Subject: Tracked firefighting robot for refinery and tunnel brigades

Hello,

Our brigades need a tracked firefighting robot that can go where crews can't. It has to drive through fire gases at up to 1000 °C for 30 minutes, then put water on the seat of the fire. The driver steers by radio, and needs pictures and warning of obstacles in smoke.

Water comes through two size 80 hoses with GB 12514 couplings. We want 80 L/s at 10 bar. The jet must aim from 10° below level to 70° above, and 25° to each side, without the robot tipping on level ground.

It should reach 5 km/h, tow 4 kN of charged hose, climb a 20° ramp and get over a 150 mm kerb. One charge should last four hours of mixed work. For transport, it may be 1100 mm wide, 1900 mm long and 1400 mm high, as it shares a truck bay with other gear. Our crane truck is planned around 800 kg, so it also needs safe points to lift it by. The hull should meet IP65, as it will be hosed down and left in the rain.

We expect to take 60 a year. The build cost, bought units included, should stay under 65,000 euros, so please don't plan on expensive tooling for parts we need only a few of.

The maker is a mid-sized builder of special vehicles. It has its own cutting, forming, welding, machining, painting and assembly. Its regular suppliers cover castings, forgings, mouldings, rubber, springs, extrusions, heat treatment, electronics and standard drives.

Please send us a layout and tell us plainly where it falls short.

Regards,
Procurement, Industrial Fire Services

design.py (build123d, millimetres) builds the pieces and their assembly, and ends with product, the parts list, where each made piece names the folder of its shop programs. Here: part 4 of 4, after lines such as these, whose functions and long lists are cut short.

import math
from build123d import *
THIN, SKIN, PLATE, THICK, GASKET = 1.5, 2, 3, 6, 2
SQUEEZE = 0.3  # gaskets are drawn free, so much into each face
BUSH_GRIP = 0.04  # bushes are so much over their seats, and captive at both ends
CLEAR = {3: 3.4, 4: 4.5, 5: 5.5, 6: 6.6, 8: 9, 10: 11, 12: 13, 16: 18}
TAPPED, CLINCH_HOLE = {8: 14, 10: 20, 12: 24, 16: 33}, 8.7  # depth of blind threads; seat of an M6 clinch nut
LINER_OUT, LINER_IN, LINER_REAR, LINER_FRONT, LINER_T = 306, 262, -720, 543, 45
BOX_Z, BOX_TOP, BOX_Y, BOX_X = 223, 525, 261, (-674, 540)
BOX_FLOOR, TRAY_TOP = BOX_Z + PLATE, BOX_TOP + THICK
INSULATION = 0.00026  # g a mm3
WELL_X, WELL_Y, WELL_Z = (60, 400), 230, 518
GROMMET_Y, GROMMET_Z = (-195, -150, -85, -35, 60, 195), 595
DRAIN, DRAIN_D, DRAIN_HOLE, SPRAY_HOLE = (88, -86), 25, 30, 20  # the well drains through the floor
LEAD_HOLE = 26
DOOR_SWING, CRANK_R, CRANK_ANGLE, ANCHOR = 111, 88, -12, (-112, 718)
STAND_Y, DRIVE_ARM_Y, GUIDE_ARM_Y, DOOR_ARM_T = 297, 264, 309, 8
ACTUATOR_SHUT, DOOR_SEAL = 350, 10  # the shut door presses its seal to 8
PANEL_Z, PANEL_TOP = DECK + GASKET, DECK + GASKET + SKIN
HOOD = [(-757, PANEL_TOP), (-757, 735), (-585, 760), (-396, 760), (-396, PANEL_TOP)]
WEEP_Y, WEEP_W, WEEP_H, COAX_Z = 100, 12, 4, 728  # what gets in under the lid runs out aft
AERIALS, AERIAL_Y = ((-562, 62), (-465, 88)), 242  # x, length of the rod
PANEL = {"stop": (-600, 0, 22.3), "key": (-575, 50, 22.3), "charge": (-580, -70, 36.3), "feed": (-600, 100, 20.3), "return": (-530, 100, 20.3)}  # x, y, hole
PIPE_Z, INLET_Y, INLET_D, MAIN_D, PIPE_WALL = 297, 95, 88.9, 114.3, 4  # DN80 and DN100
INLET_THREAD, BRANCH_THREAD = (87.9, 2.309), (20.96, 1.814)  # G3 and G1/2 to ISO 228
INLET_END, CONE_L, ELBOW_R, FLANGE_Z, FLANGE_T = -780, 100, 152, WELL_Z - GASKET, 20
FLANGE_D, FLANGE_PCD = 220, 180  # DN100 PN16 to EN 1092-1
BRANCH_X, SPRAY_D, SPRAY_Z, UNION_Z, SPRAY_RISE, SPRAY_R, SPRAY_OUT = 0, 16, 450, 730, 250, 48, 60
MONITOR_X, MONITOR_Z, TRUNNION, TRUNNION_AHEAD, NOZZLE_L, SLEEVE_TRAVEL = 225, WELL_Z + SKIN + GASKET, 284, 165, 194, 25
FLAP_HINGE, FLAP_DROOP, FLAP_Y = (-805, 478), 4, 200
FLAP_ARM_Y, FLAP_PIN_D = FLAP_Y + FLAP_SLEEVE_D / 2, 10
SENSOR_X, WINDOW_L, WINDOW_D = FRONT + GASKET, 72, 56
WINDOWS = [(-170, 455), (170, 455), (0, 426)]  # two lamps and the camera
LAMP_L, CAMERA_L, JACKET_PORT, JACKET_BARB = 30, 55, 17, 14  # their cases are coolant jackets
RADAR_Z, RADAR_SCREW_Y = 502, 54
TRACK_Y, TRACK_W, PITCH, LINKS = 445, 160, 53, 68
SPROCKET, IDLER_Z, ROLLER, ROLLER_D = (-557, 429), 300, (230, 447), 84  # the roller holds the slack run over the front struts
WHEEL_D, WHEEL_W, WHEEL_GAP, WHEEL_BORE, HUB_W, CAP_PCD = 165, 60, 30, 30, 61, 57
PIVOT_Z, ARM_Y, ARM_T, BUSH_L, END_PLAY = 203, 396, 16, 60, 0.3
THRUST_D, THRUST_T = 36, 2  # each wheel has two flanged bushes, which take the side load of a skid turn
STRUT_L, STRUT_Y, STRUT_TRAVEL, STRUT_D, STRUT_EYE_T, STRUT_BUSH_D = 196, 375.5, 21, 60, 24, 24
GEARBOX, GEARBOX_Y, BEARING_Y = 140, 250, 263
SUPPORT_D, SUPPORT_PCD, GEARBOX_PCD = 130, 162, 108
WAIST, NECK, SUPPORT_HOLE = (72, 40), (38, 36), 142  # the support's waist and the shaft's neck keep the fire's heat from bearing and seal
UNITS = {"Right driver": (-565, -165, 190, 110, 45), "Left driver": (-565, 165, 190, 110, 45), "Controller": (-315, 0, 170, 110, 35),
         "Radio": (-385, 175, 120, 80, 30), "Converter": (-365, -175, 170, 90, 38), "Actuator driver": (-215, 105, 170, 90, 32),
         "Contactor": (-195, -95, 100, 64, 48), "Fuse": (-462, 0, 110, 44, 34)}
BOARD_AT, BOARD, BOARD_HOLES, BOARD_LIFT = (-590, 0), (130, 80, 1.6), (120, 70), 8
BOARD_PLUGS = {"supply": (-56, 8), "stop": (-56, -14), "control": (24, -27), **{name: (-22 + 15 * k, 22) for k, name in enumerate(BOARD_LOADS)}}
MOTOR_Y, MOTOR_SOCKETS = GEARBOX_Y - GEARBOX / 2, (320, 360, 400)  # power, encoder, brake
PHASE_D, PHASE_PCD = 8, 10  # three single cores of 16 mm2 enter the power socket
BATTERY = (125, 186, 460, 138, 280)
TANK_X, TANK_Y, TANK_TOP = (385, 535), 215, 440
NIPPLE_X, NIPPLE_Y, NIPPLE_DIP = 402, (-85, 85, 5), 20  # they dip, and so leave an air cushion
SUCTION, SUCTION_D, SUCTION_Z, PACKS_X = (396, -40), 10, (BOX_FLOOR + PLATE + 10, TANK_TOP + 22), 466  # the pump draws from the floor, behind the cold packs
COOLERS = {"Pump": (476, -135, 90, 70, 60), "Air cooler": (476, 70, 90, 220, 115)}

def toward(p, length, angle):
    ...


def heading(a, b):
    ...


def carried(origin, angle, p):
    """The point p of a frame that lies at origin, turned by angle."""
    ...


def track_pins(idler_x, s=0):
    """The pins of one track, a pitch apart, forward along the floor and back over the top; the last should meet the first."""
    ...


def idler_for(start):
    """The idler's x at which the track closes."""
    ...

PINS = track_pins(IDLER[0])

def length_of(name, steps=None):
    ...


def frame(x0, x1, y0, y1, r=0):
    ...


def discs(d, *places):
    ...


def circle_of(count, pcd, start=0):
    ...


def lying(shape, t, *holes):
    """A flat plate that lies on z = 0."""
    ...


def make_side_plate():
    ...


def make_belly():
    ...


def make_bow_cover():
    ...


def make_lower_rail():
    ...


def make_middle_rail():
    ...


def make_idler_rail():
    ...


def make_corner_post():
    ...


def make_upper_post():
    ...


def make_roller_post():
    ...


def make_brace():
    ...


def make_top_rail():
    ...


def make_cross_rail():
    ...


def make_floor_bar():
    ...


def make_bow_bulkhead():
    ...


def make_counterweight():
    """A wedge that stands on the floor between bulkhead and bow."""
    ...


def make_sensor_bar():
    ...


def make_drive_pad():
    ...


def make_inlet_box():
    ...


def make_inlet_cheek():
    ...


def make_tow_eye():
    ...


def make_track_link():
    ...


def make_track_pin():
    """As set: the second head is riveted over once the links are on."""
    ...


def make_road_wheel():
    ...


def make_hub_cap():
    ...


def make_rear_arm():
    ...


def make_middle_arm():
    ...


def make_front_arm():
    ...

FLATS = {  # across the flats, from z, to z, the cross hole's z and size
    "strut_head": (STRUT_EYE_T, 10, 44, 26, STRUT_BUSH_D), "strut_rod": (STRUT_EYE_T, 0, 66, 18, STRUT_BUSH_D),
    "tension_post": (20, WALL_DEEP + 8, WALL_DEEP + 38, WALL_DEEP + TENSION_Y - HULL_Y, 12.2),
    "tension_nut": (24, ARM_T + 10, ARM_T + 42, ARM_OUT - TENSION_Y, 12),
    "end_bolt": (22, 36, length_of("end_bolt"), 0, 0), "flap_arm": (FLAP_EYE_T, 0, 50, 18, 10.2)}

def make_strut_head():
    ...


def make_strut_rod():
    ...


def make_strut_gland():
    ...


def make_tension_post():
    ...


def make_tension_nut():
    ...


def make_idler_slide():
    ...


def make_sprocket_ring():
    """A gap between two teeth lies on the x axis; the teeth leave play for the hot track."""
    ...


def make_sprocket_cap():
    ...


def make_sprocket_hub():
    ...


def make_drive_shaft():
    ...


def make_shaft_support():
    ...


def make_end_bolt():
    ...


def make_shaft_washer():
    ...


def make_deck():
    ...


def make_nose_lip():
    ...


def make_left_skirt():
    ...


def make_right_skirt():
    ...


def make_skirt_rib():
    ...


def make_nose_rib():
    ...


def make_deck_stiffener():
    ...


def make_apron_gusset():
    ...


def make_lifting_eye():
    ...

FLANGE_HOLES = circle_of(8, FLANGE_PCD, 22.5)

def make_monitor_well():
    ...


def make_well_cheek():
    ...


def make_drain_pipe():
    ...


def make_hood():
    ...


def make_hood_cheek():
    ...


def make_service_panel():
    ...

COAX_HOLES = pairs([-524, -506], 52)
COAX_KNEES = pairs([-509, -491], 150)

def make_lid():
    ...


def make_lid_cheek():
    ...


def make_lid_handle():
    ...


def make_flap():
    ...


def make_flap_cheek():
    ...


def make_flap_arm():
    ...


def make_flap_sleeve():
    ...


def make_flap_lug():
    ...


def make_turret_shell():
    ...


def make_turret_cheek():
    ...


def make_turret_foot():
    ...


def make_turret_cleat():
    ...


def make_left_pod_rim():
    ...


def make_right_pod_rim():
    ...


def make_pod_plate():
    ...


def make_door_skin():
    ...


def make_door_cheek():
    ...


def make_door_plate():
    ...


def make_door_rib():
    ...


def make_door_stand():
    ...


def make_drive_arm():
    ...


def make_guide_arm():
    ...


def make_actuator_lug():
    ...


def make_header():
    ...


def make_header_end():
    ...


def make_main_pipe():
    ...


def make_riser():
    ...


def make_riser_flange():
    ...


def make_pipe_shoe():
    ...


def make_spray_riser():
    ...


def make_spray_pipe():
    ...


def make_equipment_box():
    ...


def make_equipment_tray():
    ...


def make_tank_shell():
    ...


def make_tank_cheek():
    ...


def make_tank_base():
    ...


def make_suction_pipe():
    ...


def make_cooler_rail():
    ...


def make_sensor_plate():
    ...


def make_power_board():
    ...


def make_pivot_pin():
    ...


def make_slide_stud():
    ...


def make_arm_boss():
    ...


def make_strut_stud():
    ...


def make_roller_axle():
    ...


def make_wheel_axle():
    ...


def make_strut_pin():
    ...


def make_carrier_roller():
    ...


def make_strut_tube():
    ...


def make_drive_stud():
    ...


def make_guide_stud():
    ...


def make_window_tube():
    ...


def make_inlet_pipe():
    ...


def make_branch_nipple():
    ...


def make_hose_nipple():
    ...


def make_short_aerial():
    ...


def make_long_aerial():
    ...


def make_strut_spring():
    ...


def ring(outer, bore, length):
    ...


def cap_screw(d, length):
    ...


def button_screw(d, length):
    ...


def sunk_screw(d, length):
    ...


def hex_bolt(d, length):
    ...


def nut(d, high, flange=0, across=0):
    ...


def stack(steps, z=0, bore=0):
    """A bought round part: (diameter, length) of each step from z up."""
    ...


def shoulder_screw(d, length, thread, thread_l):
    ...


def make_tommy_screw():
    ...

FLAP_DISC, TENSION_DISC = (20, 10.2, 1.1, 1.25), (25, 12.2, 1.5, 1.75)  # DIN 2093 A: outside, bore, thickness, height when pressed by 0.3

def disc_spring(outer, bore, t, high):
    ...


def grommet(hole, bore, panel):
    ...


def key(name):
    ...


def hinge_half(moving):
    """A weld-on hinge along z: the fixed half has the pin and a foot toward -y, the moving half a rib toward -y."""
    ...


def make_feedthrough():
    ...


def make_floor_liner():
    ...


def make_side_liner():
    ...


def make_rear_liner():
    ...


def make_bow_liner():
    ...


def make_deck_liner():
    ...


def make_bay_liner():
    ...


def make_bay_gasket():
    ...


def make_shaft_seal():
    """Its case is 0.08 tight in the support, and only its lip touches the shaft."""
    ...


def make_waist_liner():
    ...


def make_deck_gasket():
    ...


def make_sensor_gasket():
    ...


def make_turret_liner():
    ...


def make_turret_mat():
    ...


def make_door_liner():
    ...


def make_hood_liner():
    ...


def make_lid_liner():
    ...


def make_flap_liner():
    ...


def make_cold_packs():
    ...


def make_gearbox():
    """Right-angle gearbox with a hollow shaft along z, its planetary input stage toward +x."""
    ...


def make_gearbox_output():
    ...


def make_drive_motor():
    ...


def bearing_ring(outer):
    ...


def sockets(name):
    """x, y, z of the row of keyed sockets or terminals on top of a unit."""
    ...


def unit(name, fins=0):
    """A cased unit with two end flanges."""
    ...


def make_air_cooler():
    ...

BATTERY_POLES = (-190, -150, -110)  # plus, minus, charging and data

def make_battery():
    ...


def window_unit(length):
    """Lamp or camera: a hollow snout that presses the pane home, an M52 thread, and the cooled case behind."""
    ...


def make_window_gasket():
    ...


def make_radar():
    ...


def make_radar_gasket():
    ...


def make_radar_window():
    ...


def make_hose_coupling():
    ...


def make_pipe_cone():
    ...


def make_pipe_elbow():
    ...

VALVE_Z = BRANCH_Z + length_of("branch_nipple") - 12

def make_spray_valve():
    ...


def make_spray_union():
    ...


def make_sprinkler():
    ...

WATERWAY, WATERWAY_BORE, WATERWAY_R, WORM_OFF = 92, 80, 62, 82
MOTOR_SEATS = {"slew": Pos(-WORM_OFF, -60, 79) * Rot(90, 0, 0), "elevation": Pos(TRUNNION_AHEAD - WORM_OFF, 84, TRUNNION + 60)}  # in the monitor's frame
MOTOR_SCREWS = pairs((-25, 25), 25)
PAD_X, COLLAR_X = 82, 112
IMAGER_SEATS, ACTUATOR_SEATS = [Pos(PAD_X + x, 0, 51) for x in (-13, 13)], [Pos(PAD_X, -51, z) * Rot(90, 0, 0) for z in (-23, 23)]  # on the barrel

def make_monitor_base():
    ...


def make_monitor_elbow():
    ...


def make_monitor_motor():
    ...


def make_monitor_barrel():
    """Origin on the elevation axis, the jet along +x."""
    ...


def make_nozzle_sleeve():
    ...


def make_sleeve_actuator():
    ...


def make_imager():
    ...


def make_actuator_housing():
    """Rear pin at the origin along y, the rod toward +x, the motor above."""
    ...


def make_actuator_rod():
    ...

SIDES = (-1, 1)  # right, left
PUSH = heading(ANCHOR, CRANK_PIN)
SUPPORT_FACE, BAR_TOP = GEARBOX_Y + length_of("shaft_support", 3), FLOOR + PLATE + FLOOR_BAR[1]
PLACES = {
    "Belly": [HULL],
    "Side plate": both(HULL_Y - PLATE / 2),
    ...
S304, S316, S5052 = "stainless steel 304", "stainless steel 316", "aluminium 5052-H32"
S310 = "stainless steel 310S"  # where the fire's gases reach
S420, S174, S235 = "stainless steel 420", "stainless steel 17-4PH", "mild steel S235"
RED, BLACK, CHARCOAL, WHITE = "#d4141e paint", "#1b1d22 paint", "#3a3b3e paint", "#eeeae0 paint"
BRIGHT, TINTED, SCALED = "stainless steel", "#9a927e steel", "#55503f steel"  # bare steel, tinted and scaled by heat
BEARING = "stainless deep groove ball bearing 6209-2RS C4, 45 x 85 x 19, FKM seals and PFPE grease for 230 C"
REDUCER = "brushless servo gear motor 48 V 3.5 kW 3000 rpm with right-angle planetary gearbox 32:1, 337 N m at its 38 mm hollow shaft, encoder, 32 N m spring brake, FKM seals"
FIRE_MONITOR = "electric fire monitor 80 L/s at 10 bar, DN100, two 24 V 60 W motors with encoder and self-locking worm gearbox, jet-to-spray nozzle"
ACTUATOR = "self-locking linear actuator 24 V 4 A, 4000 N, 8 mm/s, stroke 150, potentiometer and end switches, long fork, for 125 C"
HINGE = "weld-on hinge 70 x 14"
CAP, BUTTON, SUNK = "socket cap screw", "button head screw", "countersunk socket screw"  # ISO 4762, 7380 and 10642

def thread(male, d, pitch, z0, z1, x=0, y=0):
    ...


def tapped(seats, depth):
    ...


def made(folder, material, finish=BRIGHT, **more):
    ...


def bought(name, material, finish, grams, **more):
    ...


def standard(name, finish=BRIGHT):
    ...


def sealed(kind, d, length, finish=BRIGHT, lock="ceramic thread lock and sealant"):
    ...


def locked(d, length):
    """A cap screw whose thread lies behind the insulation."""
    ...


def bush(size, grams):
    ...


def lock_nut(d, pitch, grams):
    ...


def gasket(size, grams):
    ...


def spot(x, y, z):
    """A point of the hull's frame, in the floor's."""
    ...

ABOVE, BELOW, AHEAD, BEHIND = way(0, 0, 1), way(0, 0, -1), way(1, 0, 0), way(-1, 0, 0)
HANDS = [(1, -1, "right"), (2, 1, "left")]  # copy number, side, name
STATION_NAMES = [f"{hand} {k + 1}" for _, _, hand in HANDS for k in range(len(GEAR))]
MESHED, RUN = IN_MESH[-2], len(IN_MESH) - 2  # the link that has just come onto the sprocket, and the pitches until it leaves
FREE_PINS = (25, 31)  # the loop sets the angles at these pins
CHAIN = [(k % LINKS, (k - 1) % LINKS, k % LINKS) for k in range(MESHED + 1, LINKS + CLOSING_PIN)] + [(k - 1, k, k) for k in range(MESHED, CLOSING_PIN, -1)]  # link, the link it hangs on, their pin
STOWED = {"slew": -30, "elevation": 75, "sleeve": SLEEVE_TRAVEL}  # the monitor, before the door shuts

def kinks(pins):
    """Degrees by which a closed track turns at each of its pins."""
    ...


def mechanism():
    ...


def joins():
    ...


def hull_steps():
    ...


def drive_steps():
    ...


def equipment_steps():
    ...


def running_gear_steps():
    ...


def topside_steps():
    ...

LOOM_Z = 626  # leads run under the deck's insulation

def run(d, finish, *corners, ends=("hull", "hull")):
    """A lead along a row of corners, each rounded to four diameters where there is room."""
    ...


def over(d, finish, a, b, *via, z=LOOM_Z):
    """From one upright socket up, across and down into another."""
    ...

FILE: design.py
def cables():
    red, black, grey, orange, blue = (f"{c} rubber" for c in ("red", "black", "grey", "orange", "blue"))
    socket = {name: sockets(name) for name in {**UNITS, **COOLERS}}
    plug = {name: (*carried(BOARD_AT, 0, p), TRAY_TOP + BOARD_LIFT + BOARD[2] + 10) for name, p in BOARD_PLUGS.items()}
    panel = lambda name, deep: (*PANEL[name][:2], PANEL_TOP - deep)
    control, drivers, lane, bay = socket["Controller"], socket["Actuator driver"], WELL_Y + 16, LINER_FRONT - 100
    leads = []
    for n, s, hand in HANDS:
        plus, minus, data = ((BATTERY[0] + x, s * BATTERY[1], BOX_FLOOR + BATTERY[4] + 10) for x in BATTERY_POLES)
        power, encoder, brake = ((SPROCKET[0] + x, s * MOTOR_Y, SPROCKET[1] + 84) for x in MOTOR_SOCKETS)
        driver, lamp = socket[f"{hand.title()} driver"], (SENSOR_X - WINDOW_L - LAMP_L - 2, *WINDOWS[n - 1])
        eye = carried(ANCHOR, PUSH, (159, 46))
        leads += [over(10, red, plus, socket["Fuse"][2]), over(10, black, minus, driver[6], (-300, s * 225)), over(10, red, socket["Contactor"][0], driver[5]),
                  *(over(PHASE_D, orange, driver[2 + k], (power[0] + x, power[1] + y, power[2]), (-400, s * 130), z=LOOM_Z + 5 - k * (PHASE_D + 1)) for k, (x, y) in enumerate(circle_of(3, PHASE_PCD))),
                  over(6, grey, driver[1], encoder, (-400, s * 240), z=612), over(5, black, plug["brakes"], brake, z=605),
                  over(5, grey, control[n - 1], driver[0], z=606), over(7, red, data, panel("charge", 32), z=612),
                  run(5, black, plug["lamps"], (*plug["lamps"][:2], 615), (-20, s * lane, 615), (bay, s * lane, 615), (bay + 60, s * lane, 530), (590, s * lane, lamp[2] + 30), (600, lamp[1], lamp[2]), lamp),
                  run(7, black, drivers[1 + n], (*drivers[1 + n][:2], GROMMET_Z + 6), (-20, s * GROMMET_Y[-1], GROMMET_Z), (110, s * GROMMET_Y[-1], GROMMET_Z), (110, s * GROMMET_Y[-1], 660), (125, s * 215, 780),
                      (toward(eye, 70, PUSH)[0], s * 215, toward(eye, 70, PUSH)[1]), (toward(eye, 35, PUSH)[0], s * DRIVE_ARM_Y, toward(eye, 35, PUSH)[1]), (eye[0], s * DRIVE_ARM_Y, eye[1]), ends=("hull", f"{hand} actuator"))]
        for k, (x, _) in enumerate(AERIALS):
            port, hole, knee = socket["Radio"][2 * n + k - 2], COAX_HOLES[2 * k + n - 1], COAX_KNEES[2 * k + n - 1]
            leads.append(run(3, black, port, (*port[:2], 600), (*hole, 600), (*hole, COAX_Z), (*knee, COAX_Z), (x, s * AERIAL_Y, COAX_Z), (x, s * AERIAL_Y, HOOD[2][1] - 14)))
        nipple, coupling = (NIPPLE_X, NIPPLE_Y[n - 1], TANK_TOP + 22), panel(("feed", "return")[n - 1], 30)
        leads.append(run(12, blue, nipple, (*nipple[:2], 506), (322, s * 100, 506), (215, s * 100, 465), (120, s * 48, 470), (-20, s * 48, 470), (-80, s * 60, 610), (*coupling[:2], 610), coupling))
    pump, cooler = socket["Pump"], socket["Air cooler"]
    leads += [over(11, red, socket["Fuse"][1], socket["Contactor"][2]), over(10, black, socket["Right driver"][6], socket["Left driver"][6]), over(7, red, socket["Fuse"][0], socket["Converter"][2], z=606),
              over(7, black, socket["Right driver"][6], socket["Converter"][0], z=610), over(7, red, socket["Converter"][1], plug["supply"], z=604),
              over(7, red, socket["Converter"][1], drivers[0], z=614), over(5, red, socket["Converter"][1], control[6], z=598),
              over(5, black, plug["contactor"], socket["Contactor"][1], z=606), over(5, black, plug["stop"], panel("stop", 43), z=615), over(5, black, control[2], panel("key", 43), z=604),
              over(6, grey, control[5], plug["control"], z=596), over(6, grey, control[4], socket["Radio"][4], z=618), over(5, grey, control[3], drivers[1], z=600),
              over(5, black, plug["pump"], pump[1], (-20, -lane), (pump[1][0], -lane), z=606), over(5, black, plug["fans"], cooler[1], (-20, lane), (cooler[1][0], lane), z=606),
              over(5, black, plug["valve"], (BRANCH_X - 40, 0, VALVE_Z + 50), z=598)]
    right, left, camera = ([(SENSOR_X - WINDOW_L - length - 2 - JACKET_BARB, y, z + s * JACKET_PORT) for s in SIDES] for (y, z), length in zip(WINDOWS, (LAMP_L, LAMP_L, CAMERA_L)))
    behind = lambda port, x=560: (x, *port[1:])
    leads += [run(12, blue, pump[2], (*pump[2][:2], 556), (590, right[1][1], 556), behind(right[1], 590), right[1]),
              run(12, blue, right[0], behind(right[0]), behind(camera[1]), camera[1]), run(12, blue, camera[0], behind(camera[0]), behind(left[0]), left[0]),
              run(12, blue, left[1], behind(left[1], 525), (525, left[1][1], LOOM_Z), (*cooler[2][:2], LOOM_Z), cooler[2])]
    for (x, y), top in ((SUCTION, pump[0]), ((NIPPLE_X, NIPPLE_Y[2]), cooler[0])):
        leads.append(run(12, blue, (x, y, SUCTION_Z[1]), (NIPPLE_X + 14, y, LOOM_Z), (*top[:2], LOOM_Z), top))
    for k, back in enumerate(((SENSOR_X - WINDOW_L - CAMERA_L - 2, *WINDOWS[2]), (SENSOR_X - WINDOW_L - 26, 0, RADAR_Z))):
        leads.append(run(6, grey, control[3 + k], (*control[3 + k][:2], 622), (-20, -lane, 622), (bay + 10, -lane, 622), (bay + 70, -lane + 10, 540), (570, -200, back[2]), (580, 0, back[2]), back))
    feed = lambda port, k: (port, (*port[:2], GROMMET_Z + 6), (-20, GROMMET_Y[k], GROMMET_Z))
    rise = lambda port, k: (*feed(port, k), (92, GROMMET_Y[k], GROMMET_Z), (92, GROMMET_Y[k], 720))
    axis_x, top = MONITOR_X + TRUNNION_AHEAD, MONITOR_Z + TRUNNION
    leads += [run(7, black, *feed(drivers[4], 1), (MONITOR_X - WORM_OFF - 28, GROMMET_Y[1], GROMMET_Z)),
              run(7, black, *rise(drivers[5], 2), (50, -150, 860), (190, -160, 900), (axis_x - 120, -78, top), (axis_x + COLLAR_X - 85, -78, top), ends=("hull", "elevation")),
              run(7, grey, *rise(control[5], 3), (50, -70, 900), (110, -60, 1000), (axis_x - 210, 0, top + 80), (axis_x + 18, 0, top + 80), ends=("hull", "elevation")),
              run(7, black, *rise(drivers[6], 4), (40, 84, 840), (90, 84, top + 140), (axis_x - WORM_OFF - 28, 84, top + 140), ends=("hull", "slew"))]
    return leads


def drive_ahead(steps=6):
    """Sprockets and tracks run forward, in so many steps a pitch; every link follows the one before it."""
    phases, show = [track_pins(idler_for(PITCH * k / steps), PITCH * k / steps)[:-1] for k in range(steps)], []
    for step in range(1, RUN * steps + 1):
        pitches, phase = divmod(-step, steps)
        pins = phases[phase][pitches:] + phases[phase][:pitches]
        swing = [round(now - drawn, 3) for now, drawn in zip(kinks(pins), kinks(PINS[:-1]))]
        turn, travel = round((heading(SPROCKET, PINS[MESHED]) - heading(SPROCKET, pins[MESHED])) % 360, 3), PITCH * step / steps
        rolled = lambda d: round(math.degrees(2 * travel / d), 1)
        side = {"sprocket": turn, f"link {MESHED + 1}": turn, "idler": rolled(WHEEL_D), "roller": rolled(ROLLER_D), **{f"link {k + 1}": swing[pin] for k, _, pin in CHAIN if pin not in FREE_PINS}}
        move = {**{f"{hand} {part}": angle for _, _, hand in HANDS for part, angle in side.items()}, **{f"wheel {name}": rolled(WHEEL_D) for name in STATION_NAMES}}
        show.append({"move": {"roll": travel, **move}, "seconds": 0.06, "steady": True})
    return show


if __name__ == "__main__":
    volumes = {}

    def copies(name, piece):
        volumes[name] = piece.volume
        return [place * piece for place in PLACES[name]]

    def insulation(name):
        return bought(f"microporous insulation panel for 1100 C, formed and foil-wrapped: {name.lower()}", "microporous silica with ceramic fibre", WHITE, round(volumes[name] * INSULATION))

    assembly = Compound(children=[
        *copies("Belly", make_belly()),  # Belly
        *copies("Side plate", make_side_plate()),  # Side plate
        *copies("Bow cover", make_bow_cover()),  # Bow cover
        *copies("Lower rail", make_lower_rail()),  # Lower rail
        *copies("Middle rail", make_middle_rail()),  # Middle rail
        *copies("Idler rail", make_idler_rail()),  # Idler rail
        *copies("Corner post", make_corner_post()),  # Corner post
        *copies("Upper post", make_upper_post()),  # Upper post
        *copies("Roller post", make_roller_post()),  # Roller post
        *copies("Brace", make_brace()),  # Brace
        *copies("Top rail", make_top_rail()),  # Top rail
        *copies("Cross rail", make_cross_rail()),  # Cross rail
        *copies("Floor bar", make_floor_bar()),  # Floor bar
        *copies("Bow bulkhead", make_bow_bulkhead()),  # Bow bulkhead
        *copies("Counterweight", make_counterweight()),  # Counterweight
        *copies("Weight screw", cap_screw(10, 20)),  # Weight screw
        *copies("Sensor bar", make_sensor_bar()),  # Sensor bar
        *copies("Drive pad", make_drive_pad()),  # Drive pad
        *copies("Inlet box", make_inlet_box()),  # Inlet box
        *copies("Inlet cheek", make_inlet_cheek()),  # Inlet cheek
        *copies("Tow eye", make_tow_eye()),  # Tow eye
        *copies("Pivot pin", make_pivot_pin()),  # Pivot pin
        *copies("Slide stud", make_slide_stud()),  # Slide stud
        *copies("Strut stud", make_strut_stud()),  # Strut stud
        *copies("Roller axle", make_roller_axle()),  # Roller axle
        *copies("Tension post", make_tension_post()),  # Tension post
        *copies("Track link", make_track_link()),  # Track link
        *copies("Track pin", make_track_pin()),  # Track pin
        *copies("Master bolt", hex_bolt(8, 170)),  # Master bolt
        *copies("Master nut", nut(8, 8, 17.9)),  # Master nut
        *copies("Rear arm", make_rear_arm()),  # Rear arm
        *copies("Middle arm", make_middle_arm()),  # Middle arm
        *copies("Front arm", make_front_arm()),  # Front arm
        *copies("Arm boss", make_arm_boss()),  # Arm boss
        *copies("Arm bush", ring(WHEEL_BORE + BUSH_GRIP, 25, BUSH_L)),  # Arm bush
        *copies("Wheel axle", make_wheel_axle()),  # Wheel axle
        *copies("Road wheel", make_road_wheel()),  # Road wheel
        *copies("Wheel bush", stack([(THRUST_D, THRUST_T), (WHEEL_BORE + BUSH_GRIP, BUSH_L / 2 - THRUST_T)], -THRUST_T, 25)),  # Wheel bush
        *copies("Hub cap", make_hub_cap()),  # Hub cap
        *copies("Hub screw", cap_screw(4, 12)),  # Hub screw
        *copies("Axle nut", nut(16, 16, 34.5)),  # Axle nut
        *copies("Pivot nut", nut(16, 16, 34.5)),  # Pivot nut
        *copies("Strut head", make_strut_head()),  # Strut head
        *copies("Strut tube", make_strut_tube()),  # Strut tube
        *copies("Strut gland", make_strut_gland()),  # Strut gland
        *copies("Strut rod", make_strut_rod()),  # Strut rod
        *copies("Strut spring", make_strut_spring()),  # Strut spring
        *copies("Strut bush", ring(STRUT_BUSH_D + BUSH_GRIP, 20, 20)),  # Strut bush
        *copies("Strut pin", make_strut_pin()),  # Strut pin
        *copies("Strut nut", nut(12, 12, 26)),  # Strut nut
        *copies("Carrier roller", make_carrier_roller()),  # Carrier roller
        *copies("Roller bush", ring(26 + BUSH_GRIP, 20, BUSH_L)),  # Roller bush
        *copies("Idler slide", make_idler_slide()),  # Idler slide
        *copies("Tension nut", make_tension_nut()),  # Tension nut
        *copies("Tension screw", hex_bolt(12, 140)),  # Tension screw
        *copies("Tension disc spring", disc_spring(*TENSION_DISC)),  # Tension disc spring
        *copies("Jam nut", nut(12, 6)),  # Jam nut
        *copies("Shaft support", make_shaft_support()),  # Shaft support
        *copies("Waist liner", make_waist_liner()),  # Waist liner
        *copies("Support gasket", ring(SUPPORT_HOLE - 0.5, SUPPORT_D + 1, PLATE + 1)),  # Support gasket
        *copies("Support screw", cap_screw(8, 25)),  # Support screw
        *copies("Shaft bush", ring(60 + BUSH_GRIP, 50, 40)),  # Shaft bush
        *copies("Shaft sleeve", ring(59.9, 51, 40)),  # Shaft sleeve
        *copies("Shaft seal", make_shaft_seal()),  # Shaft seal
        *copies("Bearing outer ring", bearing_ring(True)),  # Bearing outer ring
        *copies("Bearing inner ring", bearing_ring(False)),  # Bearing inner ring
        *copies("Drive shaft", make_drive_shaft()),  # Drive shaft
        *copies("Gearbox key", key("Gearbox")),  # Gearbox key
        *copies("Hub key", key("Hub")),  # Hub key
        *copies("Gearbox", make_gearbox()),  # Gearbox
        *copies("Gearbox output", make_gearbox_output()),  # Gearbox output
        *copies("Drive motor", make_drive_motor()),  # Drive motor
        *copies("Gearbox screw", cap_screw(10, 120)),  # Gearbox screw
        *copies("Large sealing ring", ring(16, 10.2, 1)),  # Large sealing ring
        *copies("Shaft washer", make_shaft_washer()),  # Shaft washer
        *copies("Shaft screw", cap_screw(12, 40)),  # Shaft screw
        *copies("Sprocket hub", make_sprocket_hub()),  # Sprocket hub
        *copies("Sprocket ring", make_sprocket_ring()),  # Sprocket ring
        *copies("Ring screw", cap_screw(10, 25)),  # Ring screw
        *copies("End bolt", make_end_bolt()),  # End bolt
        *copies("Sprocket cap", make_sprocket_cap()),  # Sprocket cap
        *copies("Cap screw", button_screw(8, 12)),  # Cap screw
        *copies("Floor liner", make_floor_liner()),  # Floor liner
        *copies("Side liner", make_side_liner()),  # Side liner
        *copies("Rear liner", make_rear_liner()),  # Rear liner
        *copies("Bow liner", make_bow_liner()),  # Bow liner
        *copies("Standoff", ring(24, 9.5, BOX_Z - BAR_TOP)),  # Standoff
        *copies("Equipment box", make_equipment_box()),  # Equipment box
        *copies("Box nut", stack([(CLINCH_HOLE, 0.9), (11, 4)], -0.9, 6)),  # Box nut
        *copies("Header", make_header()),  # Header
        *copies("Header end", make_header_end()),  # Header end
        *copies("Inlet pipe", make_inlet_pipe()),  # Inlet pipe
        *copies("Pipe cone", make_pipe_cone()),  # Pipe cone
        *copies("Main pipe", make_main_pipe()),  # Main pipe
        *copies("Pipe elbow", make_pipe_elbow()),  # Pipe elbow
        *copies("Riser", make_riser()),  # Riser
        *copies("Riser flange", make_riser_flange()),  # Riser flange
        *copies("Pipe shoe", make_pipe_shoe()),  # Pipe shoe
        *copies("Shoe washer", ring(16, 8.4, 1.6)),  # Shoe washer
        *copies("Shoe screw", cap_screw(8, 45)),  # Shoe screw
        *copies("Branch nipple", make_branch_nipple()),  # Branch nipple
        *copies("Inlet gasket", ring(104, INLET_D + 1, 6.6)),  # Inlet gasket
        *copies("Hose coupling", make_hose_coupling()),  # Hose coupling
        *copies("Spray valve", make_spray_valve()),  # Spray valve
        *copies("Spray riser", make_spray_riser()),  # Spray riser
        *copies("Spray union", make_spray_union()),  # Spray union
        *copies("Spray pipe", make_spray_pipe()),  # Spray pipe
        *copies("Spray grommet", grommet(SPRAY_HOLE, 15, PLATE)),  # Spray grommet
        *copies("Sprinkler", make_sprinkler()),  # Sprinkler
        *copies("Drain pipe", make_drain_pipe()),  # Drain pipe
        *copies("Drain grommet", grommet(DRAIN_HOLE, 24, SKIN)),  # Drain grommet
        *copies("Battery", make_battery()),  # Battery
        *copies("Tank shell", make_tank_shell()),  # Tank shell
        *copies("Tank cheek", make_tank_cheek()),  # Tank cheek
        *copies("Tank base", make_tank_base()),  # Tank base
        *copies("Cold packs", make_cold_packs()),  # Cold packs
        *copies("Hose nipple", make_hose_nipple()),  # Hose nipple
        *copies("Suction pipe", make_suction_pipe()),  # Suction pipe
        *copies("Cooler rail", make_cooler_rail()),  # Cooler rail
        *copies("Pump", unit("Pump")),  # Pump
        *copies("Air cooler", make_air_cooler()),  # Air cooler
        *copies("Box screw", cap_screw(6, 16)),  # Box screw
        *copies("Tank screw", cap_screw(6, 12)),  # Tank screw
        *copies("Equipment tray", make_equipment_tray()),  # Equipment tray
        *copies("Lead grommet", grommet(LEAD_HOLE, 20, THICK)),  # Lead grommet
        *copies("Servo driver", unit("Right driver", 5)),  # Servo driver
        *copies("Controller", unit("Controller", 5)),  # Controller
        *copies("Radio", unit("Radio")),  # Radio
        *copies("Converter", unit("Converter", 4)),  # Converter
        *copies("Actuator driver", unit("Actuator driver", 4)),  # Actuator driver
        *copies("Contactor", unit("Contactor")),  # Contactor
        *copies("Fuse", unit("Fuse")),  # Fuse
        *copies("Unit screw", cap_screw(5, 10)),  # Unit screw
        *copies("Power board", make_power_board()),  # Power board
        *copies("Board spacer", ring(6, 3.2, BOARD_LIFT)),  # Board spacer
        *copies("Board screw", cap_screw(3, 16)),  # Board screw
        *copies("Sensor plate", make_sensor_plate()),  # Sensor plate
        *copies("Sensor gasket", make_sensor_gasket()),  # Sensor gasket
        *copies("Sensor screw", button_screw(6, 16)),  # Sensor screw
        *copies("Window tube", make_window_tube()),  # Window tube
        *copies("Window pane", ring(46, 0, 6)),  # Window pane
        *copies("Window gasket", make_window_gasket()),  # Window gasket
        *copies("Lamp", window_unit(LAMP_L)),  # Lamp
        *copies("Camera", window_unit(CAMERA_L)),  # Camera
        *copies("Radar gasket", make_radar_gasket()),  # Radar gasket
        *copies("Radar window", make_radar_window()),  # Radar window
        *copies("Radar", make_radar()),  # Radar
        *copies("Radar screw", cap_screw(5, 90)),  # Radar screw
        *copies("Small sealing ring", ring(9, 5.2, 1)),  # Small sealing ring
        *copies("Deck", make_deck()),  # Deck
        *copies("Nose lip", make_nose_lip()),  # Nose lip
        *copies("Right skirt", make_right_skirt()),  # Right skirt
        *copies("Left skirt", make_left_skirt()),  # Left skirt
        *copies("Skirt rib", make_skirt_rib()),  # Skirt rib
        *copies("Nose rib", make_nose_rib()),  # Nose rib
        *copies("Skirt screw", sunk_screw(5, 12)),  # Skirt screw
        *copies("Deck stiffener", make_deck_stiffener()),  # Deck stiffener
        *copies("Apron gusset", make_apron_gusset()),  # Apron gusset
        *copies("Lifting eye", make_lifting_eye()),  # Lifting eye
        *copies("Monitor well", make_monitor_well()),  # Monitor well
        *copies("Well cheek", make_well_cheek()),  # Well cheek
        *copies("Grommet", grommet(14, 7, SKIN)),  # Grommet
        *copies("Deck liner", make_deck_liner()),  # Deck liner
        *copies("Deck gasket", make_deck_gasket()),  # Deck gasket
        *copies("Deck screw", button_screw(8, 16)),  # Deck screw
        *copies("Flange gasket", lying(discs(FLANGE_D, (0, 0)), GASKET + 2 * SQUEEZE, discs(115, (0, 0)), discs(CLEAR[16], *FLANGE_HOLES))),  # Flange gasket
        *copies("Flange stud", stack([(16, 65)], -65)),  # Flange stud
        *copies("Flange nut", nut(16, 16)),  # Flange nut
        *copies("Monitor base", make_monitor_base()),  # Monitor base
        *copies("Monitor elbow", make_monitor_elbow()),  # Monitor elbow
        *copies("Monitor barrel", make_monitor_barrel()),  # Monitor barrel
        *copies("Slew motor", make_monitor_motor()),  # Slew motor
        *copies("Elevation motor", make_monitor_motor()),  # Elevation motor
        *copies("Slew worm", stack([(24, 109.6)], -109.8)),  # Slew worm
        *copies("Elevation worm", stack([(24, 109.6)], -109.8)),  # Elevation worm
        *copies("Nozzle sleeve", make_nozzle_sleeve()),  # Nozzle sleeve
        *copies("Sleeve actuator", make_sleeve_actuator()),  # Sleeve actuator
        *copies("Imager", make_imager()),  # Imager
        *copies("Monitor screw", cap_screw(5, 12)),  # Monitor screw
        *copies("Imager screw", cap_screw(5, 60)),  # Imager screw
        *copies("Turret shell", make_turret_shell()),  # Turret shell
        *copies("Turret cheek", make_turret_cheek()),  # Turret cheek
        *copies("Turret foot", make_turret_foot()),  # Turret foot
        *copies("Turret liner", make_turret_liner()),  # Turret liner
        *copies("Turret mat", make_turret_mat()),  # Turret mat
        *copies("Turret cleat", make_turret_cleat()),  # Turret cleat
        *copies("Cleat nut", stack([(CLINCH_HOLE, 0.9), (11, 4)], -0.9, 6)),  # Cleat nut
        *copies("Cleat washer", ring(22, 6.6, 2)),  # Cleat washer
        *copies("Cleat screw", cap_screw(6, 12)),  # Cleat screw
        *copies("Right pod rim", make_right_pod_rim()),  # Right pod rim
        *copies("Left pod rim", make_left_pod_rim()),  # Left pod rim
        *copies("Pod plate", make_pod_plate()),  # Pod plate
        *copies("Door stand", make_door_stand()),  # Door stand
        *copies("Actuator lug", make_actuator_lug()),  # Actuator lug
        *copies("Drive stud", make_drive_stud()),  # Drive stud
        *copies("Guide stud", make_guide_stud()),  # Guide stud
        *copies("Drive arm", make_drive_arm()),  # Drive arm
        *copies("Guide arm", make_guide_arm()),  # Guide arm
        *copies("Door bush", ring(20 + BUSH_GRIP, 16, DOOR_ARM_T)),  # Door bush
        *copies("Door nut", nut(12, 12, 26)),  # Door nut
        *copies("Actuator bush", ring(12 + BUSH_GRIP, 10.1, DOOR_ARM_T)),  # Actuator bush
        *copies("Actuator housing", make_actuator_housing()),  # Actuator housing
        *copies("Actuator rod", make_actuator_rod()),  # Actuator rod
        *copies("Actuator pin", shoulder_screw(10, 25, 8, 13)),  # Actuator pin
        *copies("Actuator nut", nut(8, 8)),  # Actuator nut
        *copies("Door skin", make_door_skin()),  # Door skin
        *copies("Door cheek", make_door_cheek()),  # Door cheek
        *copies("Door rib", make_door_rib()),  # Door rib
        *copies("Door liner", make_door_liner()),  # Door liner
        *copies("Door plate", make_door_plate()),  # Door plate
        *copies("Door seal", lying(frame(19, 626, -407, 407, 6), DOOR_SEAL, frame(43, 602, -383, 383, 6))),  # Door seal
        *copies("Hood", make_hood()),  # Hood
        *copies("Hood cheek", make_hood_cheek()),  # Hood cheek
        *copies("Hood liner", make_hood_liner()),  # Hood liner
        *copies("Service panel", make_service_panel()),  # Service panel
        *copies("Bay liner", make_bay_liner()),  # Bay liner
        *copies("Bay gasket", make_bay_gasket()),  # Bay gasket
        *copies("Hood screw", button_screw(8, 20)),  # Hood screw
        *copies("Coax grommet", grommet(6, 3, SKIN)),  # Coax grommet
        *copies("Emergency stop button", stack([(20, 30), (22, 13), (29.5, 11), (22, 9), (40, 19)], -43)),  # Emergency stop button
        *copies("Key switch", stack([(20, 30), (22, 13), (29.5, 18)], -43)),  # Key switch
        *copies("Switch nut", ring(29, 22, 6)),  # Switch nut
        *copies("Charging socket", stack([(33, 18), (36, 14), (46, 4), (38, 20)], -32)),  # Charging socket
        *copies("Socket nut", nut(36, 6, across=44)),  # Socket nut
        *copies("Chiller coupling", stack([(10, 18), (20, 12), (28, 8), (20, 24)], -30, 6.5)),  # Chiller coupling
        *copies("Coupling nut", nut(20, 6, across=27)),  # Coupling nut
        *copies("Feedthrough", make_feedthrough()),  # Feedthrough
        *copies("Feedthrough nut", nut(12, 6)),  # Feedthrough nut
        *copies("Short aerial", make_short_aerial()),  # Short aerial
        *copies("Long aerial", make_long_aerial()),  # Long aerial
        *copies("Lid", make_lid()),  # Lid
        *copies("Lid cheek", make_lid_cheek()),  # Lid cheek
        *copies("Lid liner", make_lid_liner()),  # Lid liner
        *copies("Lid handle", make_lid_handle()),  # Lid handle
        *copies("Hinge pin half", hinge_half(False)),  # Hinge pin half
        *copies("Hinge socket half", hinge_half(True)),  # Hinge socket half
        *copies("Flap", make_flap()),  # Flap
        *copies("Flap cheek", make_flap_cheek()),  # Flap cheek
        *copies("Flap liner", make_flap_liner()),  # Flap liner
        *copies("Flap sleeve", make_flap_sleeve()),  # Flap sleeve
        *copies("Flap arm", make_flap_arm()),  # Flap arm
        *copies("Tommy screw", make_tommy_screw()),  # Tommy screw
        *copies("Flap lug", make_flap_lug()),  # Flap lug
        *copies("Flap stop pin", ring(FLAP_PIN_D, 0, 22)),  # Flap stop pin
        *copies("Flap washer", ring(20, 10.5, 2)),  # Flap washer
        *copies("Disc spring", disc_spring(*FLAP_DISC)),  # Disc spring
        *copies("Flap bolt", hex_bolt(FLAP_PIN_D, 40)),  # Flap bolt
        *copies("Flap jam nut", nut(10, 8.4)),  # Flap jam nut
    ])

    product = {
        "name": "tracked firefighting robot",
        "yearly": 60,

        "pieces": {
            "Belly": made("belly", S310, BLACK),
            "Side plate": made("side_plate", S310, BLACK),
            "Bow cover": made("bow_cover", S310, BLACK),
            "Lower rail": made("lower_rail", S304),
            "Middle rail": made("middle_rail", S304),
            "Idler rail": made("idler_rail", S304),
            "Corner post": made("corner_post", S304),
            "Upper post": made("upper_post", S304),
            "Roller post": made("roller_post", S304),
            "Brace": made("brace", S304),
            "Top rail": made("top_rail", S304),
            "Cross rail": made("cross_rail", S304),
            "Floor bar": made("floor_bar", S304),
            "Bow bulkhead": made("bow_bulkhead", S304),
            "Counterweight": made("counterweight", S235, BLACK),
            "Weight screw": sealed(CAP, 10, 20),
            "Sensor bar": made("sensor_bar", S304),
            "Drive pad": made("drive_pad", S304),
            "Inlet box": made("inlet_box", S310, BLACK),
            "Inlet cheek": made("inlet_cheek", S310, BLACK),
            "Tow eye": made("tow_eye", S310),
            "Pivot pin": made("pivot_pin", S310),
            "Slide stud": made("slide_stud", S310),
            "Strut stud": made("strut_stud", S174),  # from bar in condition H1150, as the closed strut is the bump stop
            "Roller axle": made("roller_axle", S310),
            "Tension post": made("tension_post", S310),
            "Track link": made("track_link", S420, SCALED),  # hardened, as it meets pins, teeth, wheels and rollers
            "Track pin": made("track_pin", S420, BRIGHT, set=True),  # hardened shank, soft ends
            "Master bolt": bought("hexagon bolt DIN 931 M8 x 170, hardened stainless C1-110 to ISO 3506, coated with the track pins' solid lubricant", "stainless steel", BRIGHT, 72, threads=[thread(True, 8, 1.25, -142, -170)]),
            "Master nut": lock_nut(8, 1.25, 7),
            "Rear arm": made("rear_arm", S310, SCALED),
            "Middle arm": made("middle_arm", S310, SCALED),
            "Front arm": made("front_arm", S310, SCALED),
            "Arm boss": made("arm_boss", S310, SCALED),
            "Arm bush": bush("25 x 30 x 60", 103),
            "Wheel axle": made("wheel_axle", S310),
            "Road wheel": made("road_wheel", S310, TINTED),
            "Wheel bush": bush("25 x 30 x 30 with a flange 36 x 2", 56),
            "Hub cap": made("hub_cap", S310, TINTED),
            "Hub screw": sealed(CAP, 4, 12),
            "Axle nut": lock_nut(16, 2, 45),
            "Pivot nut": lock_nut(16, 2, 45),
            "Strut head": made("strut_head", S310, BLACK),
            "Strut tube": made("strut_tube", S310, BLACK, threads=[thread(False, 56, 2, 0, 15)]),
            "Strut gland": made("strut_gland", S310, BLACK, threads=[thread(True, 56, 2, 14, 6)]),
            "Strut rod": made("strut_rod", S310, SCALED),
            "Strut spring": made("strut_spring", "spring steel", "zinc steel"),
            "Strut bush": bush("20 x 24 x 20", 22),
            "Strut pin": made("strut_pin", S174),  # H1150, like the stud
            "Strut nut": lock_nut(12, 1.75, 19),
            "Carrier roller": made("carrier_roller", S310, TINTED),
            "Roller bush": bush("20 x 26 x 60", 103),
            "Idler slide": made("idler_slide", S310, SCALED),
            "Tension nut": made("tension_nut", S310, threads=[{"male": False, "d": 12, "pitch": 1.75, "from": [0, -12, FLATS["tension_nut"][3]], "to": [0, 12, FLATS["tension_nut"][3]]}]),
            "Tension screw": standard("ISO4017 M12x140"),
            "Tension disc spring": bought("nickel-alloy disc spring 25 x 12.2, pressed by 0.3 to 2200 N", "stainless spring steel", BRIGHT, 4.4),
            "Jam nut": standard("ISO4035 M12"),
            "Shaft support": made("shaft_support", S310, BLACK),
            "Waist liner": insulation("Waist liner"),
            "Support gasket": gasket("141 x 131 x 4", 4),
            "Support screw": sealed(CAP, 8, 25),
            "Shaft bush": bush("50 x 60 x 40", 275),
            "Shaft sleeve": bought("zirconia insulating sleeve 51 x 60 x 40", "ceramic", WHITE, 150),
            "Shaft seal": bought("shaft seal 50 x 72 x 8, PTFE lip in a stainless case, for 260 C lasting and 300 C briefly", "PTFE", "black plastic", 45),
            "Bearing outer ring": bought(BEARING, "stainless steel", BRIGHT, 270),
            "Bearing inner ring": bought(BEARING, "stainless steel", BRIGHT, 150),
            "Drive shaft": made("drive_shaft", S310, BRIGHT, threads=[thread(False, 16, 2, length_of("drive_shaft"), length_of("drive_shaft") - TAPPED[16])]),
            "Gearbox key": bought("parallel key DIN 6885 A 10 x 8 x 90", "stainless steel", BRIGHT, 55),
            "Hub key": bought("parallel key DIN 6885 A 14 x 9 x 70", "stainless steel", BRIGHT, 66),
            "Gearbox": bought(REDUCER, "aluminium and steel", "grey paint", 11500, threads=[thread(False, 10, 1.5, s * GEARBOX / 2, s * (GEARBOX / 2 - 24), *p) for s in SIDES for p in circle_of(6, GEARBOX_PCD)]),
            "Gearbox output": bought(REDUCER, "steel", "steel", 1550),
            "Drive motor": bought(REDUCER, "aluminium and steel", BLACK, 14200),
            "Gearbox screw": locked(10, 120),
            "Large sealing ring": bought("flat sealing ring DIN 7603 10 x 16 x 1, soft nickel", "nickel", BRIGHT, 1),
            "Shaft washer": made("shaft_washer", S304),
            "Shaft screw": locked(12, 40),
            "Sprocket hub": made("sprocket_hub", S310, SCALED),
            "Sprocket ring": made("sprocket_ring", S420, TINTED),  # hardened through
            "Ring screw": sealed(CAP, 10, 25),
            "End bolt": made("end_bolt", S310, BRIGHT, threads=[thread(True, 16, 2, 0, 22)]),
            "Sprocket cap": made("sprocket_cap", S310, CHARCOAL),
            "Cap screw": sealed(BUTTON, 8, 12, CHARCOAL),
            "Floor liner": insulation("Floor liner"),
            "Side liner": insulation("Side liner"),
            "Rear liner": insulation("Rear liner"),
            "Bow liner": insulation("Bow liner"),
            "Standoff": bought("steatite standoff 24 x 9.5 x 25", "ceramic", WHITE, 26),
            "Equipment box": made("equipment_box", S5052, "aluminium"),
            "Box nut": standard("CLINCH M6"),
            "Header": made("header", S304),
            "Header end": made("header_end", S304),
            "Inlet pipe": made("inlet_pipe", S304),
            "Pipe cone": bought("concentric butt-weld pipe fitting DN100 to DN80, 114.3 x 88.9 x 4", S304, BRIGHT, 980),
            "Main pipe": made("main_pipe", S304),
            "Pipe elbow": bought("butt-weld elbow DN100 90 deg long radius, 114.3 x 4", S304, BRIGHT, 2600),
            "Riser": made("riser", S304),
            "Riser flange": made("riser_flange", S304, threads=[thread(False, 16, 2, FLANGE_T, 0, *p) for p in FLANGE_HOLES]),
            "Pipe shoe": made("pipe_shoe", S304),
            "Shoe washer": standard("ISO7089 M8"),
            "Shoe screw": sealed(CAP, 8, 45),
            "Branch nipple": made("branch_nipple", S304),
            "Inlet gasket": gasket("104 x 90 x 6.6", 6),
            "Hose coupling": bought("fire hose coupling size 80 to GB 12514, G3 female, with non-return flap", "stainless steel", CHARCOAL, 1400, threads=[thread(False, *INLET_THREAD, 0, 20)]),
            "Spray valve": bought("solenoid valve G1/2, 24 V 8 W, 16 bar, with 16 mm compression fitting", "stainless steel", BRIGHT, 520, threads=[thread(False, *BRANCH_THREAD, 0, 12)]),
            "Spray riser": made("spray_riser", S304),
            "Spray union": bought("straight compression union for 16 mm tube", "stainless steel", BRIGHT, 140),
            "Spray pipe": made("spray_pipe", S304),
            "Spray grommet": bought("grommet for a 20 mm hole, 20 x 15, 3 mm panel", "silicone", "black rubber", 2),
            "Sprinkler": bought("full-cone spray nozzle with 16 mm compression fitting", "stainless steel", BRIGHT, 95),
            "Drain pipe": made("drain_pipe", S310),
            "Drain grommet": bought("grommet for a 30 mm hole, 30 x 24, 2 mm panel", "silicone", "black rubber", 4),
            "Battery": bought("LiFePO4 battery pack 48 V 60 Ah with protection board, thermistor and fuse", "steel", "dark blue paint", 26000),
            "Tank shell": made("tank_shell", S304),
            "Tank cheek": made("tank_cheek", S304),
            "Tank base": made("tank_base", S304),
            "Cold packs": bought("phase-change cold store, ten sealed plates, 0 C, 2.6 MJ", S304, BRIGHT, 10400),
            "Hose nipple": made("hose_nipple", S304),
            "Suction pipe": made("suction_pipe", S304),
            "Cooler rail": made("cooler_rail", S304),
            "Pump": bought("coolant pump 24 V 20 W, brushless", "PPS", "black plastic", 450),
            "Air cooler": bought("finned air cooler with two fans 24 V 6 W", "aluminium", "aluminium", 1100),
            "Box screw": locked(6, 16),
            "Tank screw": locked(6, 12),
            "Equipment tray": made("equipment_tray", S5052, "aluminium"),
            "Lead grommet": bought("open grommet for a 26 mm hole, 6 mm panel", "silicone", "black rubber", 3),
            "Servo driver": bought("servo driver 48 V, 100 A lasting, 200 A peak, CAN", "aluminium", "black anodised aluminium", 1300),
            "Controller": bought("vehicle controller 24 V 15 W, two channels, CAN and Ethernet, with tilt sensor", "aluminium", "aluminium", 800),
            "Radio": bought("two-band data and video radio 24 V 12 W, four coaxial ports for outside aerials", "aluminium", "grey paint", 350),
            "Converter": bought("DC converter 48 V to 24 V 600 W", "aluminium", "aluminium", 850),
            "Actuator driver": bought("five-channel DC motor driver 24 V 5 A with position inputs, CAN", "aluminium", "blue paint", 550),
            "Contactor": bought("DC contactor 48 V 350 A with precharge, coil 24 V 6 W", "PBT", "black plastic", 480),
            "Fuse": bought("fuse block 80 V: 200 A main, 20 A auxiliary", "PBT", "black plastic", 200),
            "Unit screw": locked(5, 10),
            "Power board": made("power_board", "FR4", "green plastic"),
            "Board spacer": bought("spacer sleeve 6 x 3.2 x 8", "stainless steel", BRIGHT, 1.3),
            "Board screw": locked(3, 16),
            "Sensor plate": made("sensor_plate", S310, BLACK),
            "Sensor gasket": gasket("500 x 168", 25),
            "Sensor screw": sealed(BUTTON, 6, 16),
            "Window tube": made("window_tube", S304),
            "Window pane": bought("quartz window 46 x 6 with band-pass coating", "glass", "clear", 24),
            "Window gasket": gasket("50 x 40", 1),
            "Lamp": bought("heatproof LED spot lamp 24 V 10 W with coolant jacket", "stainless steel", BRIGHT, 480, threads=[thread(True, 52, 1.5, 13, -2)]),
            "Camera": bought("heatproof camera 24 V 5 W with coolant jacket round the lens, Ethernet", "stainless steel", BRIGHT, 650, threads=[thread(True, 52, 1.5, 13, -2)]),
            "Radar gasket": gasket("128 x 50", 3),
            "Radar window": bought("fused-silica radar window 128 x 50 x 72", "ceramic", WHITE, 370),
            "Radar": bought("millimetre-wave radar 77 GHz, 24 V 3 W, CAN", "aluminium", "black plastic", 220, threads=[thread(False, 5, 0.8, 26, 0, s * RADAR_SCREW_Y) for s in SIDES]),
            "Radar screw": locked(5, 90),
            "Small sealing ring": bought("flat sealing ring DIN 7603 5 x 9 x 1, soft nickel", "nickel", BRIGHT, 0.4),
            "Deck": made("deck", S310, RED),
            "Nose lip": made("nose_lip", S310, RED),
            "Right skirt": made("right_skirt", S310, RED),
            "Left skirt": made("left_skirt", S310, RED),
            "Skirt rib": made("skirt_rib", S310, RED),
            "Nose rib": made("nose_rib", S310, RED),
            "Skirt screw": sealed(SUNK, 5, 12, RED),
            "Deck stiffener": made("deck_stiffener", S310, RED),
            "Apron gusset": made("apron_gusset", S310, RED),
            "Lifting eye": made("lifting_eye", S310, RED),
            "Monitor well": made("monitor_well", S304),
            "Well cheek": made("well_cheek", S304),
            "Grommet": bought("cable grommet for a 14 mm hole, 7 mm cable", "silicone", "black rubber", 1.5),
            "Deck liner": insulation("Deck liner"),
            "Deck gasket": gasket("1330 x 680", 120),
            "Deck screw": sealed(BUTTON, 8, 16),
            "Flange gasket": bought("full-face gasket DN100 PN16, EPDM", "rubber EPDM", "black rubber", 78),
            "Flange stud": standard("ROD M16x65"),
            "Flange nut": bought("all-metal lock nut DIN 980 M16", "stainless steel", BRIGHT, 34, threads=[thread(False, 16, 2, 0, 16)]),
            "Monitor base": bought(FIRE_MONITOR, "aluminium", RED, 5200, threads=tapped([MOTOR_SEATS["slew"] * Pos(*p) for p in MOTOR_SCREWS], 10)),
            "Monitor elbow": bought(FIRE_MONITOR, "aluminium", RED, 5200, threads=tapped([MOTOR_SEATS["elevation"] * Pos(*p) for p in MOTOR_SCREWS], 10)),
            "Monitor barrel": bought(FIRE_MONITOR, "aluminium", "aluminium", 3200, threads=tapped(IMAGER_SEATS + ACTUATOR_SEATS, 9)),
            "Slew motor": bought(FIRE_MONITOR, "steel", BLACK, 1300),
            "Elevation motor": bought(FIRE_MONITOR, "steel", BLACK, 1300),
            "Slew worm": bought(FIRE_MONITOR, "steel", "steel", 350),
            "Elevation worm": bought(FIRE_MONITOR, "steel", "steel", 350),
            "Nozzle sleeve": bought(FIRE_MONITOR, "aluminium", "black anodised aluminium", 900),
            "Sleeve actuator": bought(FIRE_MONITOR, "aluminium", BLACK, 450),
            "Imager": bought("thermal and colour camera 24 V 6 W, Ethernet, cased for 125 C", "aluminium", BLACK, 500),
            "Monitor screw": locked(5, 12),
            "Imager screw": locked(5, 60),
            "Turret shell": made("turret_shell", S310, RED),
            "Turret cheek": made("turret_cheek", S310, RED),
            "Turret foot": made("turret_foot", S304, RED),
            "Turret liner": insulation("Turret liner"),
            "Turret mat": insulation("Turret mat"),
            "Turret cleat": made("turret_cleat", S310, RED),
            "Cleat nut": standard("CLINCH M6"),
            "Cleat washer": bought("extra large washer ISO 7094 M6", "stainless steel", BRIGHT, 5.4),
            "Cleat screw": sealed(CAP, 6, 12),
            "Right pod rim": made("right_pod_rim", S310, RED),
            "Left pod rim": made("left_pod_rim", S310, RED),
            "Pod plate": made("pod_plate", S310, RED),
            "Door stand": made("door_stand", S304, RED),
            "Actuator lug": made("actuator_lug", S304, RED),
            "Drive stud": made("drive_stud", S316),
            "Guide stud": made("guide_stud", S316),
            "Drive arm": made("drive_arm", S304, BLACK),
            "Guide arm": made("guide_arm", S304, BLACK),
            "Door bush": bush("16 x 20 x 8", 7),
            "Door nut": lock_nut(12, 1.75, 19),
            "Actuator bush": bush("10 x 12 x 8", 2.2),
            "Actuator housing": bought(ACTUATOR, "aluminium", "aluminium", 1500),
            "Actuator rod": bought(ACTUATOR, "stainless steel", "chrome", 600),
            "Actuator pin": bought("shoulder screw 10 x 25, M8, ISO 7379, A2", "stainless steel", BRIGHT, 30, threads=[thread(True, 8, 1.25, -25, -38)]),
            "Actuator nut": bought("all-metal lock nut DIN 980 M8", "stainless steel", BRIGHT, 5, threads=[thread(False, 8, 1.25, 0, 8)]),
            "Door skin": made("door_skin", S310, RED),
            "Door cheek": made("door_cheek", S310, RED),
            "Door rib": made("door_rib", S304),
            "Door liner": insulation("Door liner"),
            "Door plate": made("door_plate", S304),
            "Door seal": gasket("607 x 814 x 10", 90),
            "Hood": made("hood", S310, RED),
            "Hood cheek": made("hood_cheek", S310, RED),
            "Hood liner": insulation("Hood liner"),
            "Service panel": made("service_panel", S310, RED),
            "Bay liner": insulation("Bay liner"),
            "Bay gasket": gasket("356 x 680", 110),
            "Hood screw": sealed(BUTTON, 8, 20),
            "Coax grommet": bought("cable grommet for a 6 mm hole, 3 mm cable", "silicone", "black rubber", 0.4),
            "Emergency stop button": bought("emergency stop button 22 mm, one piece, mushroom 40, 2 NC, 24 V 5 A, IP67 with panel seal, for 150 C", "PPS", "red plastic", 70, threads=[thread(True, 22, 1.5, 0, -13)]),
            "Key switch": bought("key switch 22 mm, 48 V 2 A, IP67 with panel seal, for 150 C", "zinc", "chrome", 70, threads=[thread(True, 22, 1.5, 0, -13)]),
            "Switch nut": bought("fixing ring M22 x 1.5", "PPS", "grey plastic", 4, threads=[thread(False, 22, 1.5, 0, 6)]),
            "Charging socket": bought("keyed charging socket 60 V 40 A, IP67, with cap, for 150 C", "PPS", "black plastic", 90, threads=[thread(True, 36, 1.5, 0, -14)]),
            "Socket nut": bought("panel nut M36 x 1.5", "PPS", "black plastic", 6, threads=[thread(False, 36, 1.5, 0, 6)]),
            "Chiller coupling": bought("self-sealing bulkhead coolant coupling DN6", "stainless steel", BRIGHT, 110, threads=[thread(True, 20, 1.5, 0, -12)]),
            "Coupling nut": bought("bulkhead nut M20 x 1.5", "stainless steel", BRIGHT, 15, threads=[thread(False, 20, 1.5, 0, 6)]),
            "Feedthrough": bought("ceramic aerial feedthrough M12 with coaxial socket", "ceramic", "light grey plastic", 25, threads=[thread(True, 12, 1.75, 0, -14), thread(False, 6, 1, 17, 3)]),
            "Feedthrough nut": standard("ISO4035 M12"),
            "Short aerial": made("short_aerial", S310, threads=[thread(True, 6, 1, 0, 16)]),
            "Long aerial": made("long_aerial", S310, threads=[thread(True, 6, 1, 0, 16)]),
            "Lid": made("lid", S310, RED),
            "Lid cheek": made("lid_cheek", S310, RED),
            "Lid liner": insulation("Lid liner"),
            "Lid handle": made("lid_handle", S310, RED),
            "Hinge pin half": bought(HINGE, S304, RED, 60),
            "Hinge socket half": bought(HINGE, S304, RED, 42),
            "Flap": made("flap", S310, CHARCOAL),
            "Flap cheek": made("flap_cheek", S310, CHARCOAL),
            "Flap liner": insulation("Flap liner"),
            "Flap sleeve": made("flap_sleeve", S310, CHARCOAL),
            "Flap arm": made("flap_arm", S310, "chrome"),
            "Tommy screw": bought("tommy screw M6 x 14", "stainless steel", CHARCOAL, 25, threads=[thread(True, 6, 1, 0, -14)]),
            "Flap lug": made("flap_lug", S310, BLACK),
            "Flap stop pin": standard("ISO2338 10x22"),
            "Flap washer": standard("ISO7089 M10"),
            "Disc spring": bought("nickel-alloy disc spring 20 x 10.2, pressed by 0.3 to 1400 N", "stainless spring steel", BRIGHT, 2),
            "Flap bolt": bought("hexagon bolt DIN 931 M10 x 40, A4", "stainless steel", BRIGHT, 35, threads=[thread(True, 10, 1.5, -14, -40)]),
            "Flap jam nut": standard("ISO4032 M10"),
        },
        **mechanism(),
        "joins": joins(),
        "rolls": {"along": [1, 0, 0], "wheels": []},  # it rolls on its tracks, not on wheels
        "drives": [
            *({"joint": f"{hand} sprocket", "by": [f"Gearbox-{n}", f"Gearbox output-{n}"], "rated": 337, "peak": 674, "speed": 562, "brake": True} for n, _, hand in HANDS),
            # door, slew, elevation and sleeve have no brake: their screws and worms lock themselves
            {"joint": "right door arm", "by": ["Actuator housing-1", "Actuator rod-1"], "rated": 190, "peak": 190, "speed": 6, "brake": True},  # both actuators push in step, 2000 N each; only one is named
            {"joint": "slew", "by": ["Slew motor-1", "Slew worm-1"], "rated": 100, "peak": 200, "speed": 9, "brake": True},
            {"joint": "elevation", "by": ["Elevation motor-1", "Elevation worm-1"], "rated": 100, "peak": 200, "speed": 9, "brake": True},
            {"joint": "sleeve", "by": ["Sleeve actuator-1", "Nozzle sleeve-1"], "rated": 500, "peak": 750, "speed": 6, "brake": True},
        ],
        "tools": [{"on": "Monitor barrel-1", "at": spot(MONITOR_X + TRUNNION_AHEAD + NOZZLE_L, 0, MONITOR_Z + TRUNNION), "payload_kg": 1.3}],  # the water in the barrel
        # 48 V, 120 Ah, 325 A peak: both batteries > 200 A fuse > contactor > two servo drivers (35 mm2 leads) > drive motors (three orange leads of 16 mm2 each); encoders return on the grey leads.
        # 24 V, 25 A: 20 A fuse > converter > controller, power board and actuator driver. Radio, camera, radar and imager take their supply through their data leads.
        # Power board, 5 A: switches contactor coil, both brakes, pump, fans, spray valve and lamps for the controller.
        # The stop button breaks the board's feed to contactor and brakes: the drives lose power and the brakes close, while cooling goes on.
        # Actuator driver, 5 A a channel: both door actuators, slew, elevation and nozzle sleeve, each with its position signal in the same lead.
        # It limits each door actuator to 2000 N, and shuts the door only with the monitor stowed and the handset's key held.
        # The charging socket goes to each battery's protection board, the key switch to the controller, four coaxial leads to the aerials. Blue hoses carry coolant.
        # It runs from the cold store's floor through pump, right lamp, camera, left lamp and air cooler, and back.
        # Every other lead to a load holds all its cores; plugs, cable ties and hose clamps are not drawn
        "cables": cables(),
        "order": hull_steps() + drive_steps() + equipment_steps() + running_gear_steps() + topside_steps(),
        "show": [
            {"move": STOWED, "seconds": 1},
            {"move": {"right door arm": DOOR_SWING, "flap": 90 - FLAP_DROOP}, "seconds": 1.2},
            {"move": {f"arm {name}": 1 for name in STATION_NAMES}, "seconds": 0.1},  # the springs give as the tracks pull
            *drive_ahead(),
            {"move": {"right door arm": 0, "flap": 0}, "seconds": 1.2},
            {"move": {"elevation": 45, "slew": -30, "sleeve": 0}, "seconds": 1},
            {"move": {"elevation": 20, "slew": 30, "sleeve": SLEEVE_TRAVEL}, "seconds": 1.2},
            {"move": {"elevation": 0, "slew": 0, "sleeve": 0}, "seconds": 0.8},
        ],
        "spec": {"grams": 800000, "volts": 48, "watts": 1400, "ip": 65, "run_hours": 4, "size": [None, 1100, None], "use": "vehicle, outdoor, wet",
                 "loads": [{"in": "Main pipe-1", "bar": 10}, {"on": "Riser flange-1", "newtons": 3600, "way": BEHIND}, {"on": "Tow eye-1", "newtons": 4000, "way": BEHIND}],
                 "flows": [{"of": "water", "bar": 10, "in": spot(INLET_END + 10, s * INLET_Y, PIPE_Z), "out": spot(MONITOR_X + TRUNNION_AHEAD + PAD_X, 0, MONITOR_Z + TRUNNION), "bore": 70} for s in SIDES]},
    }
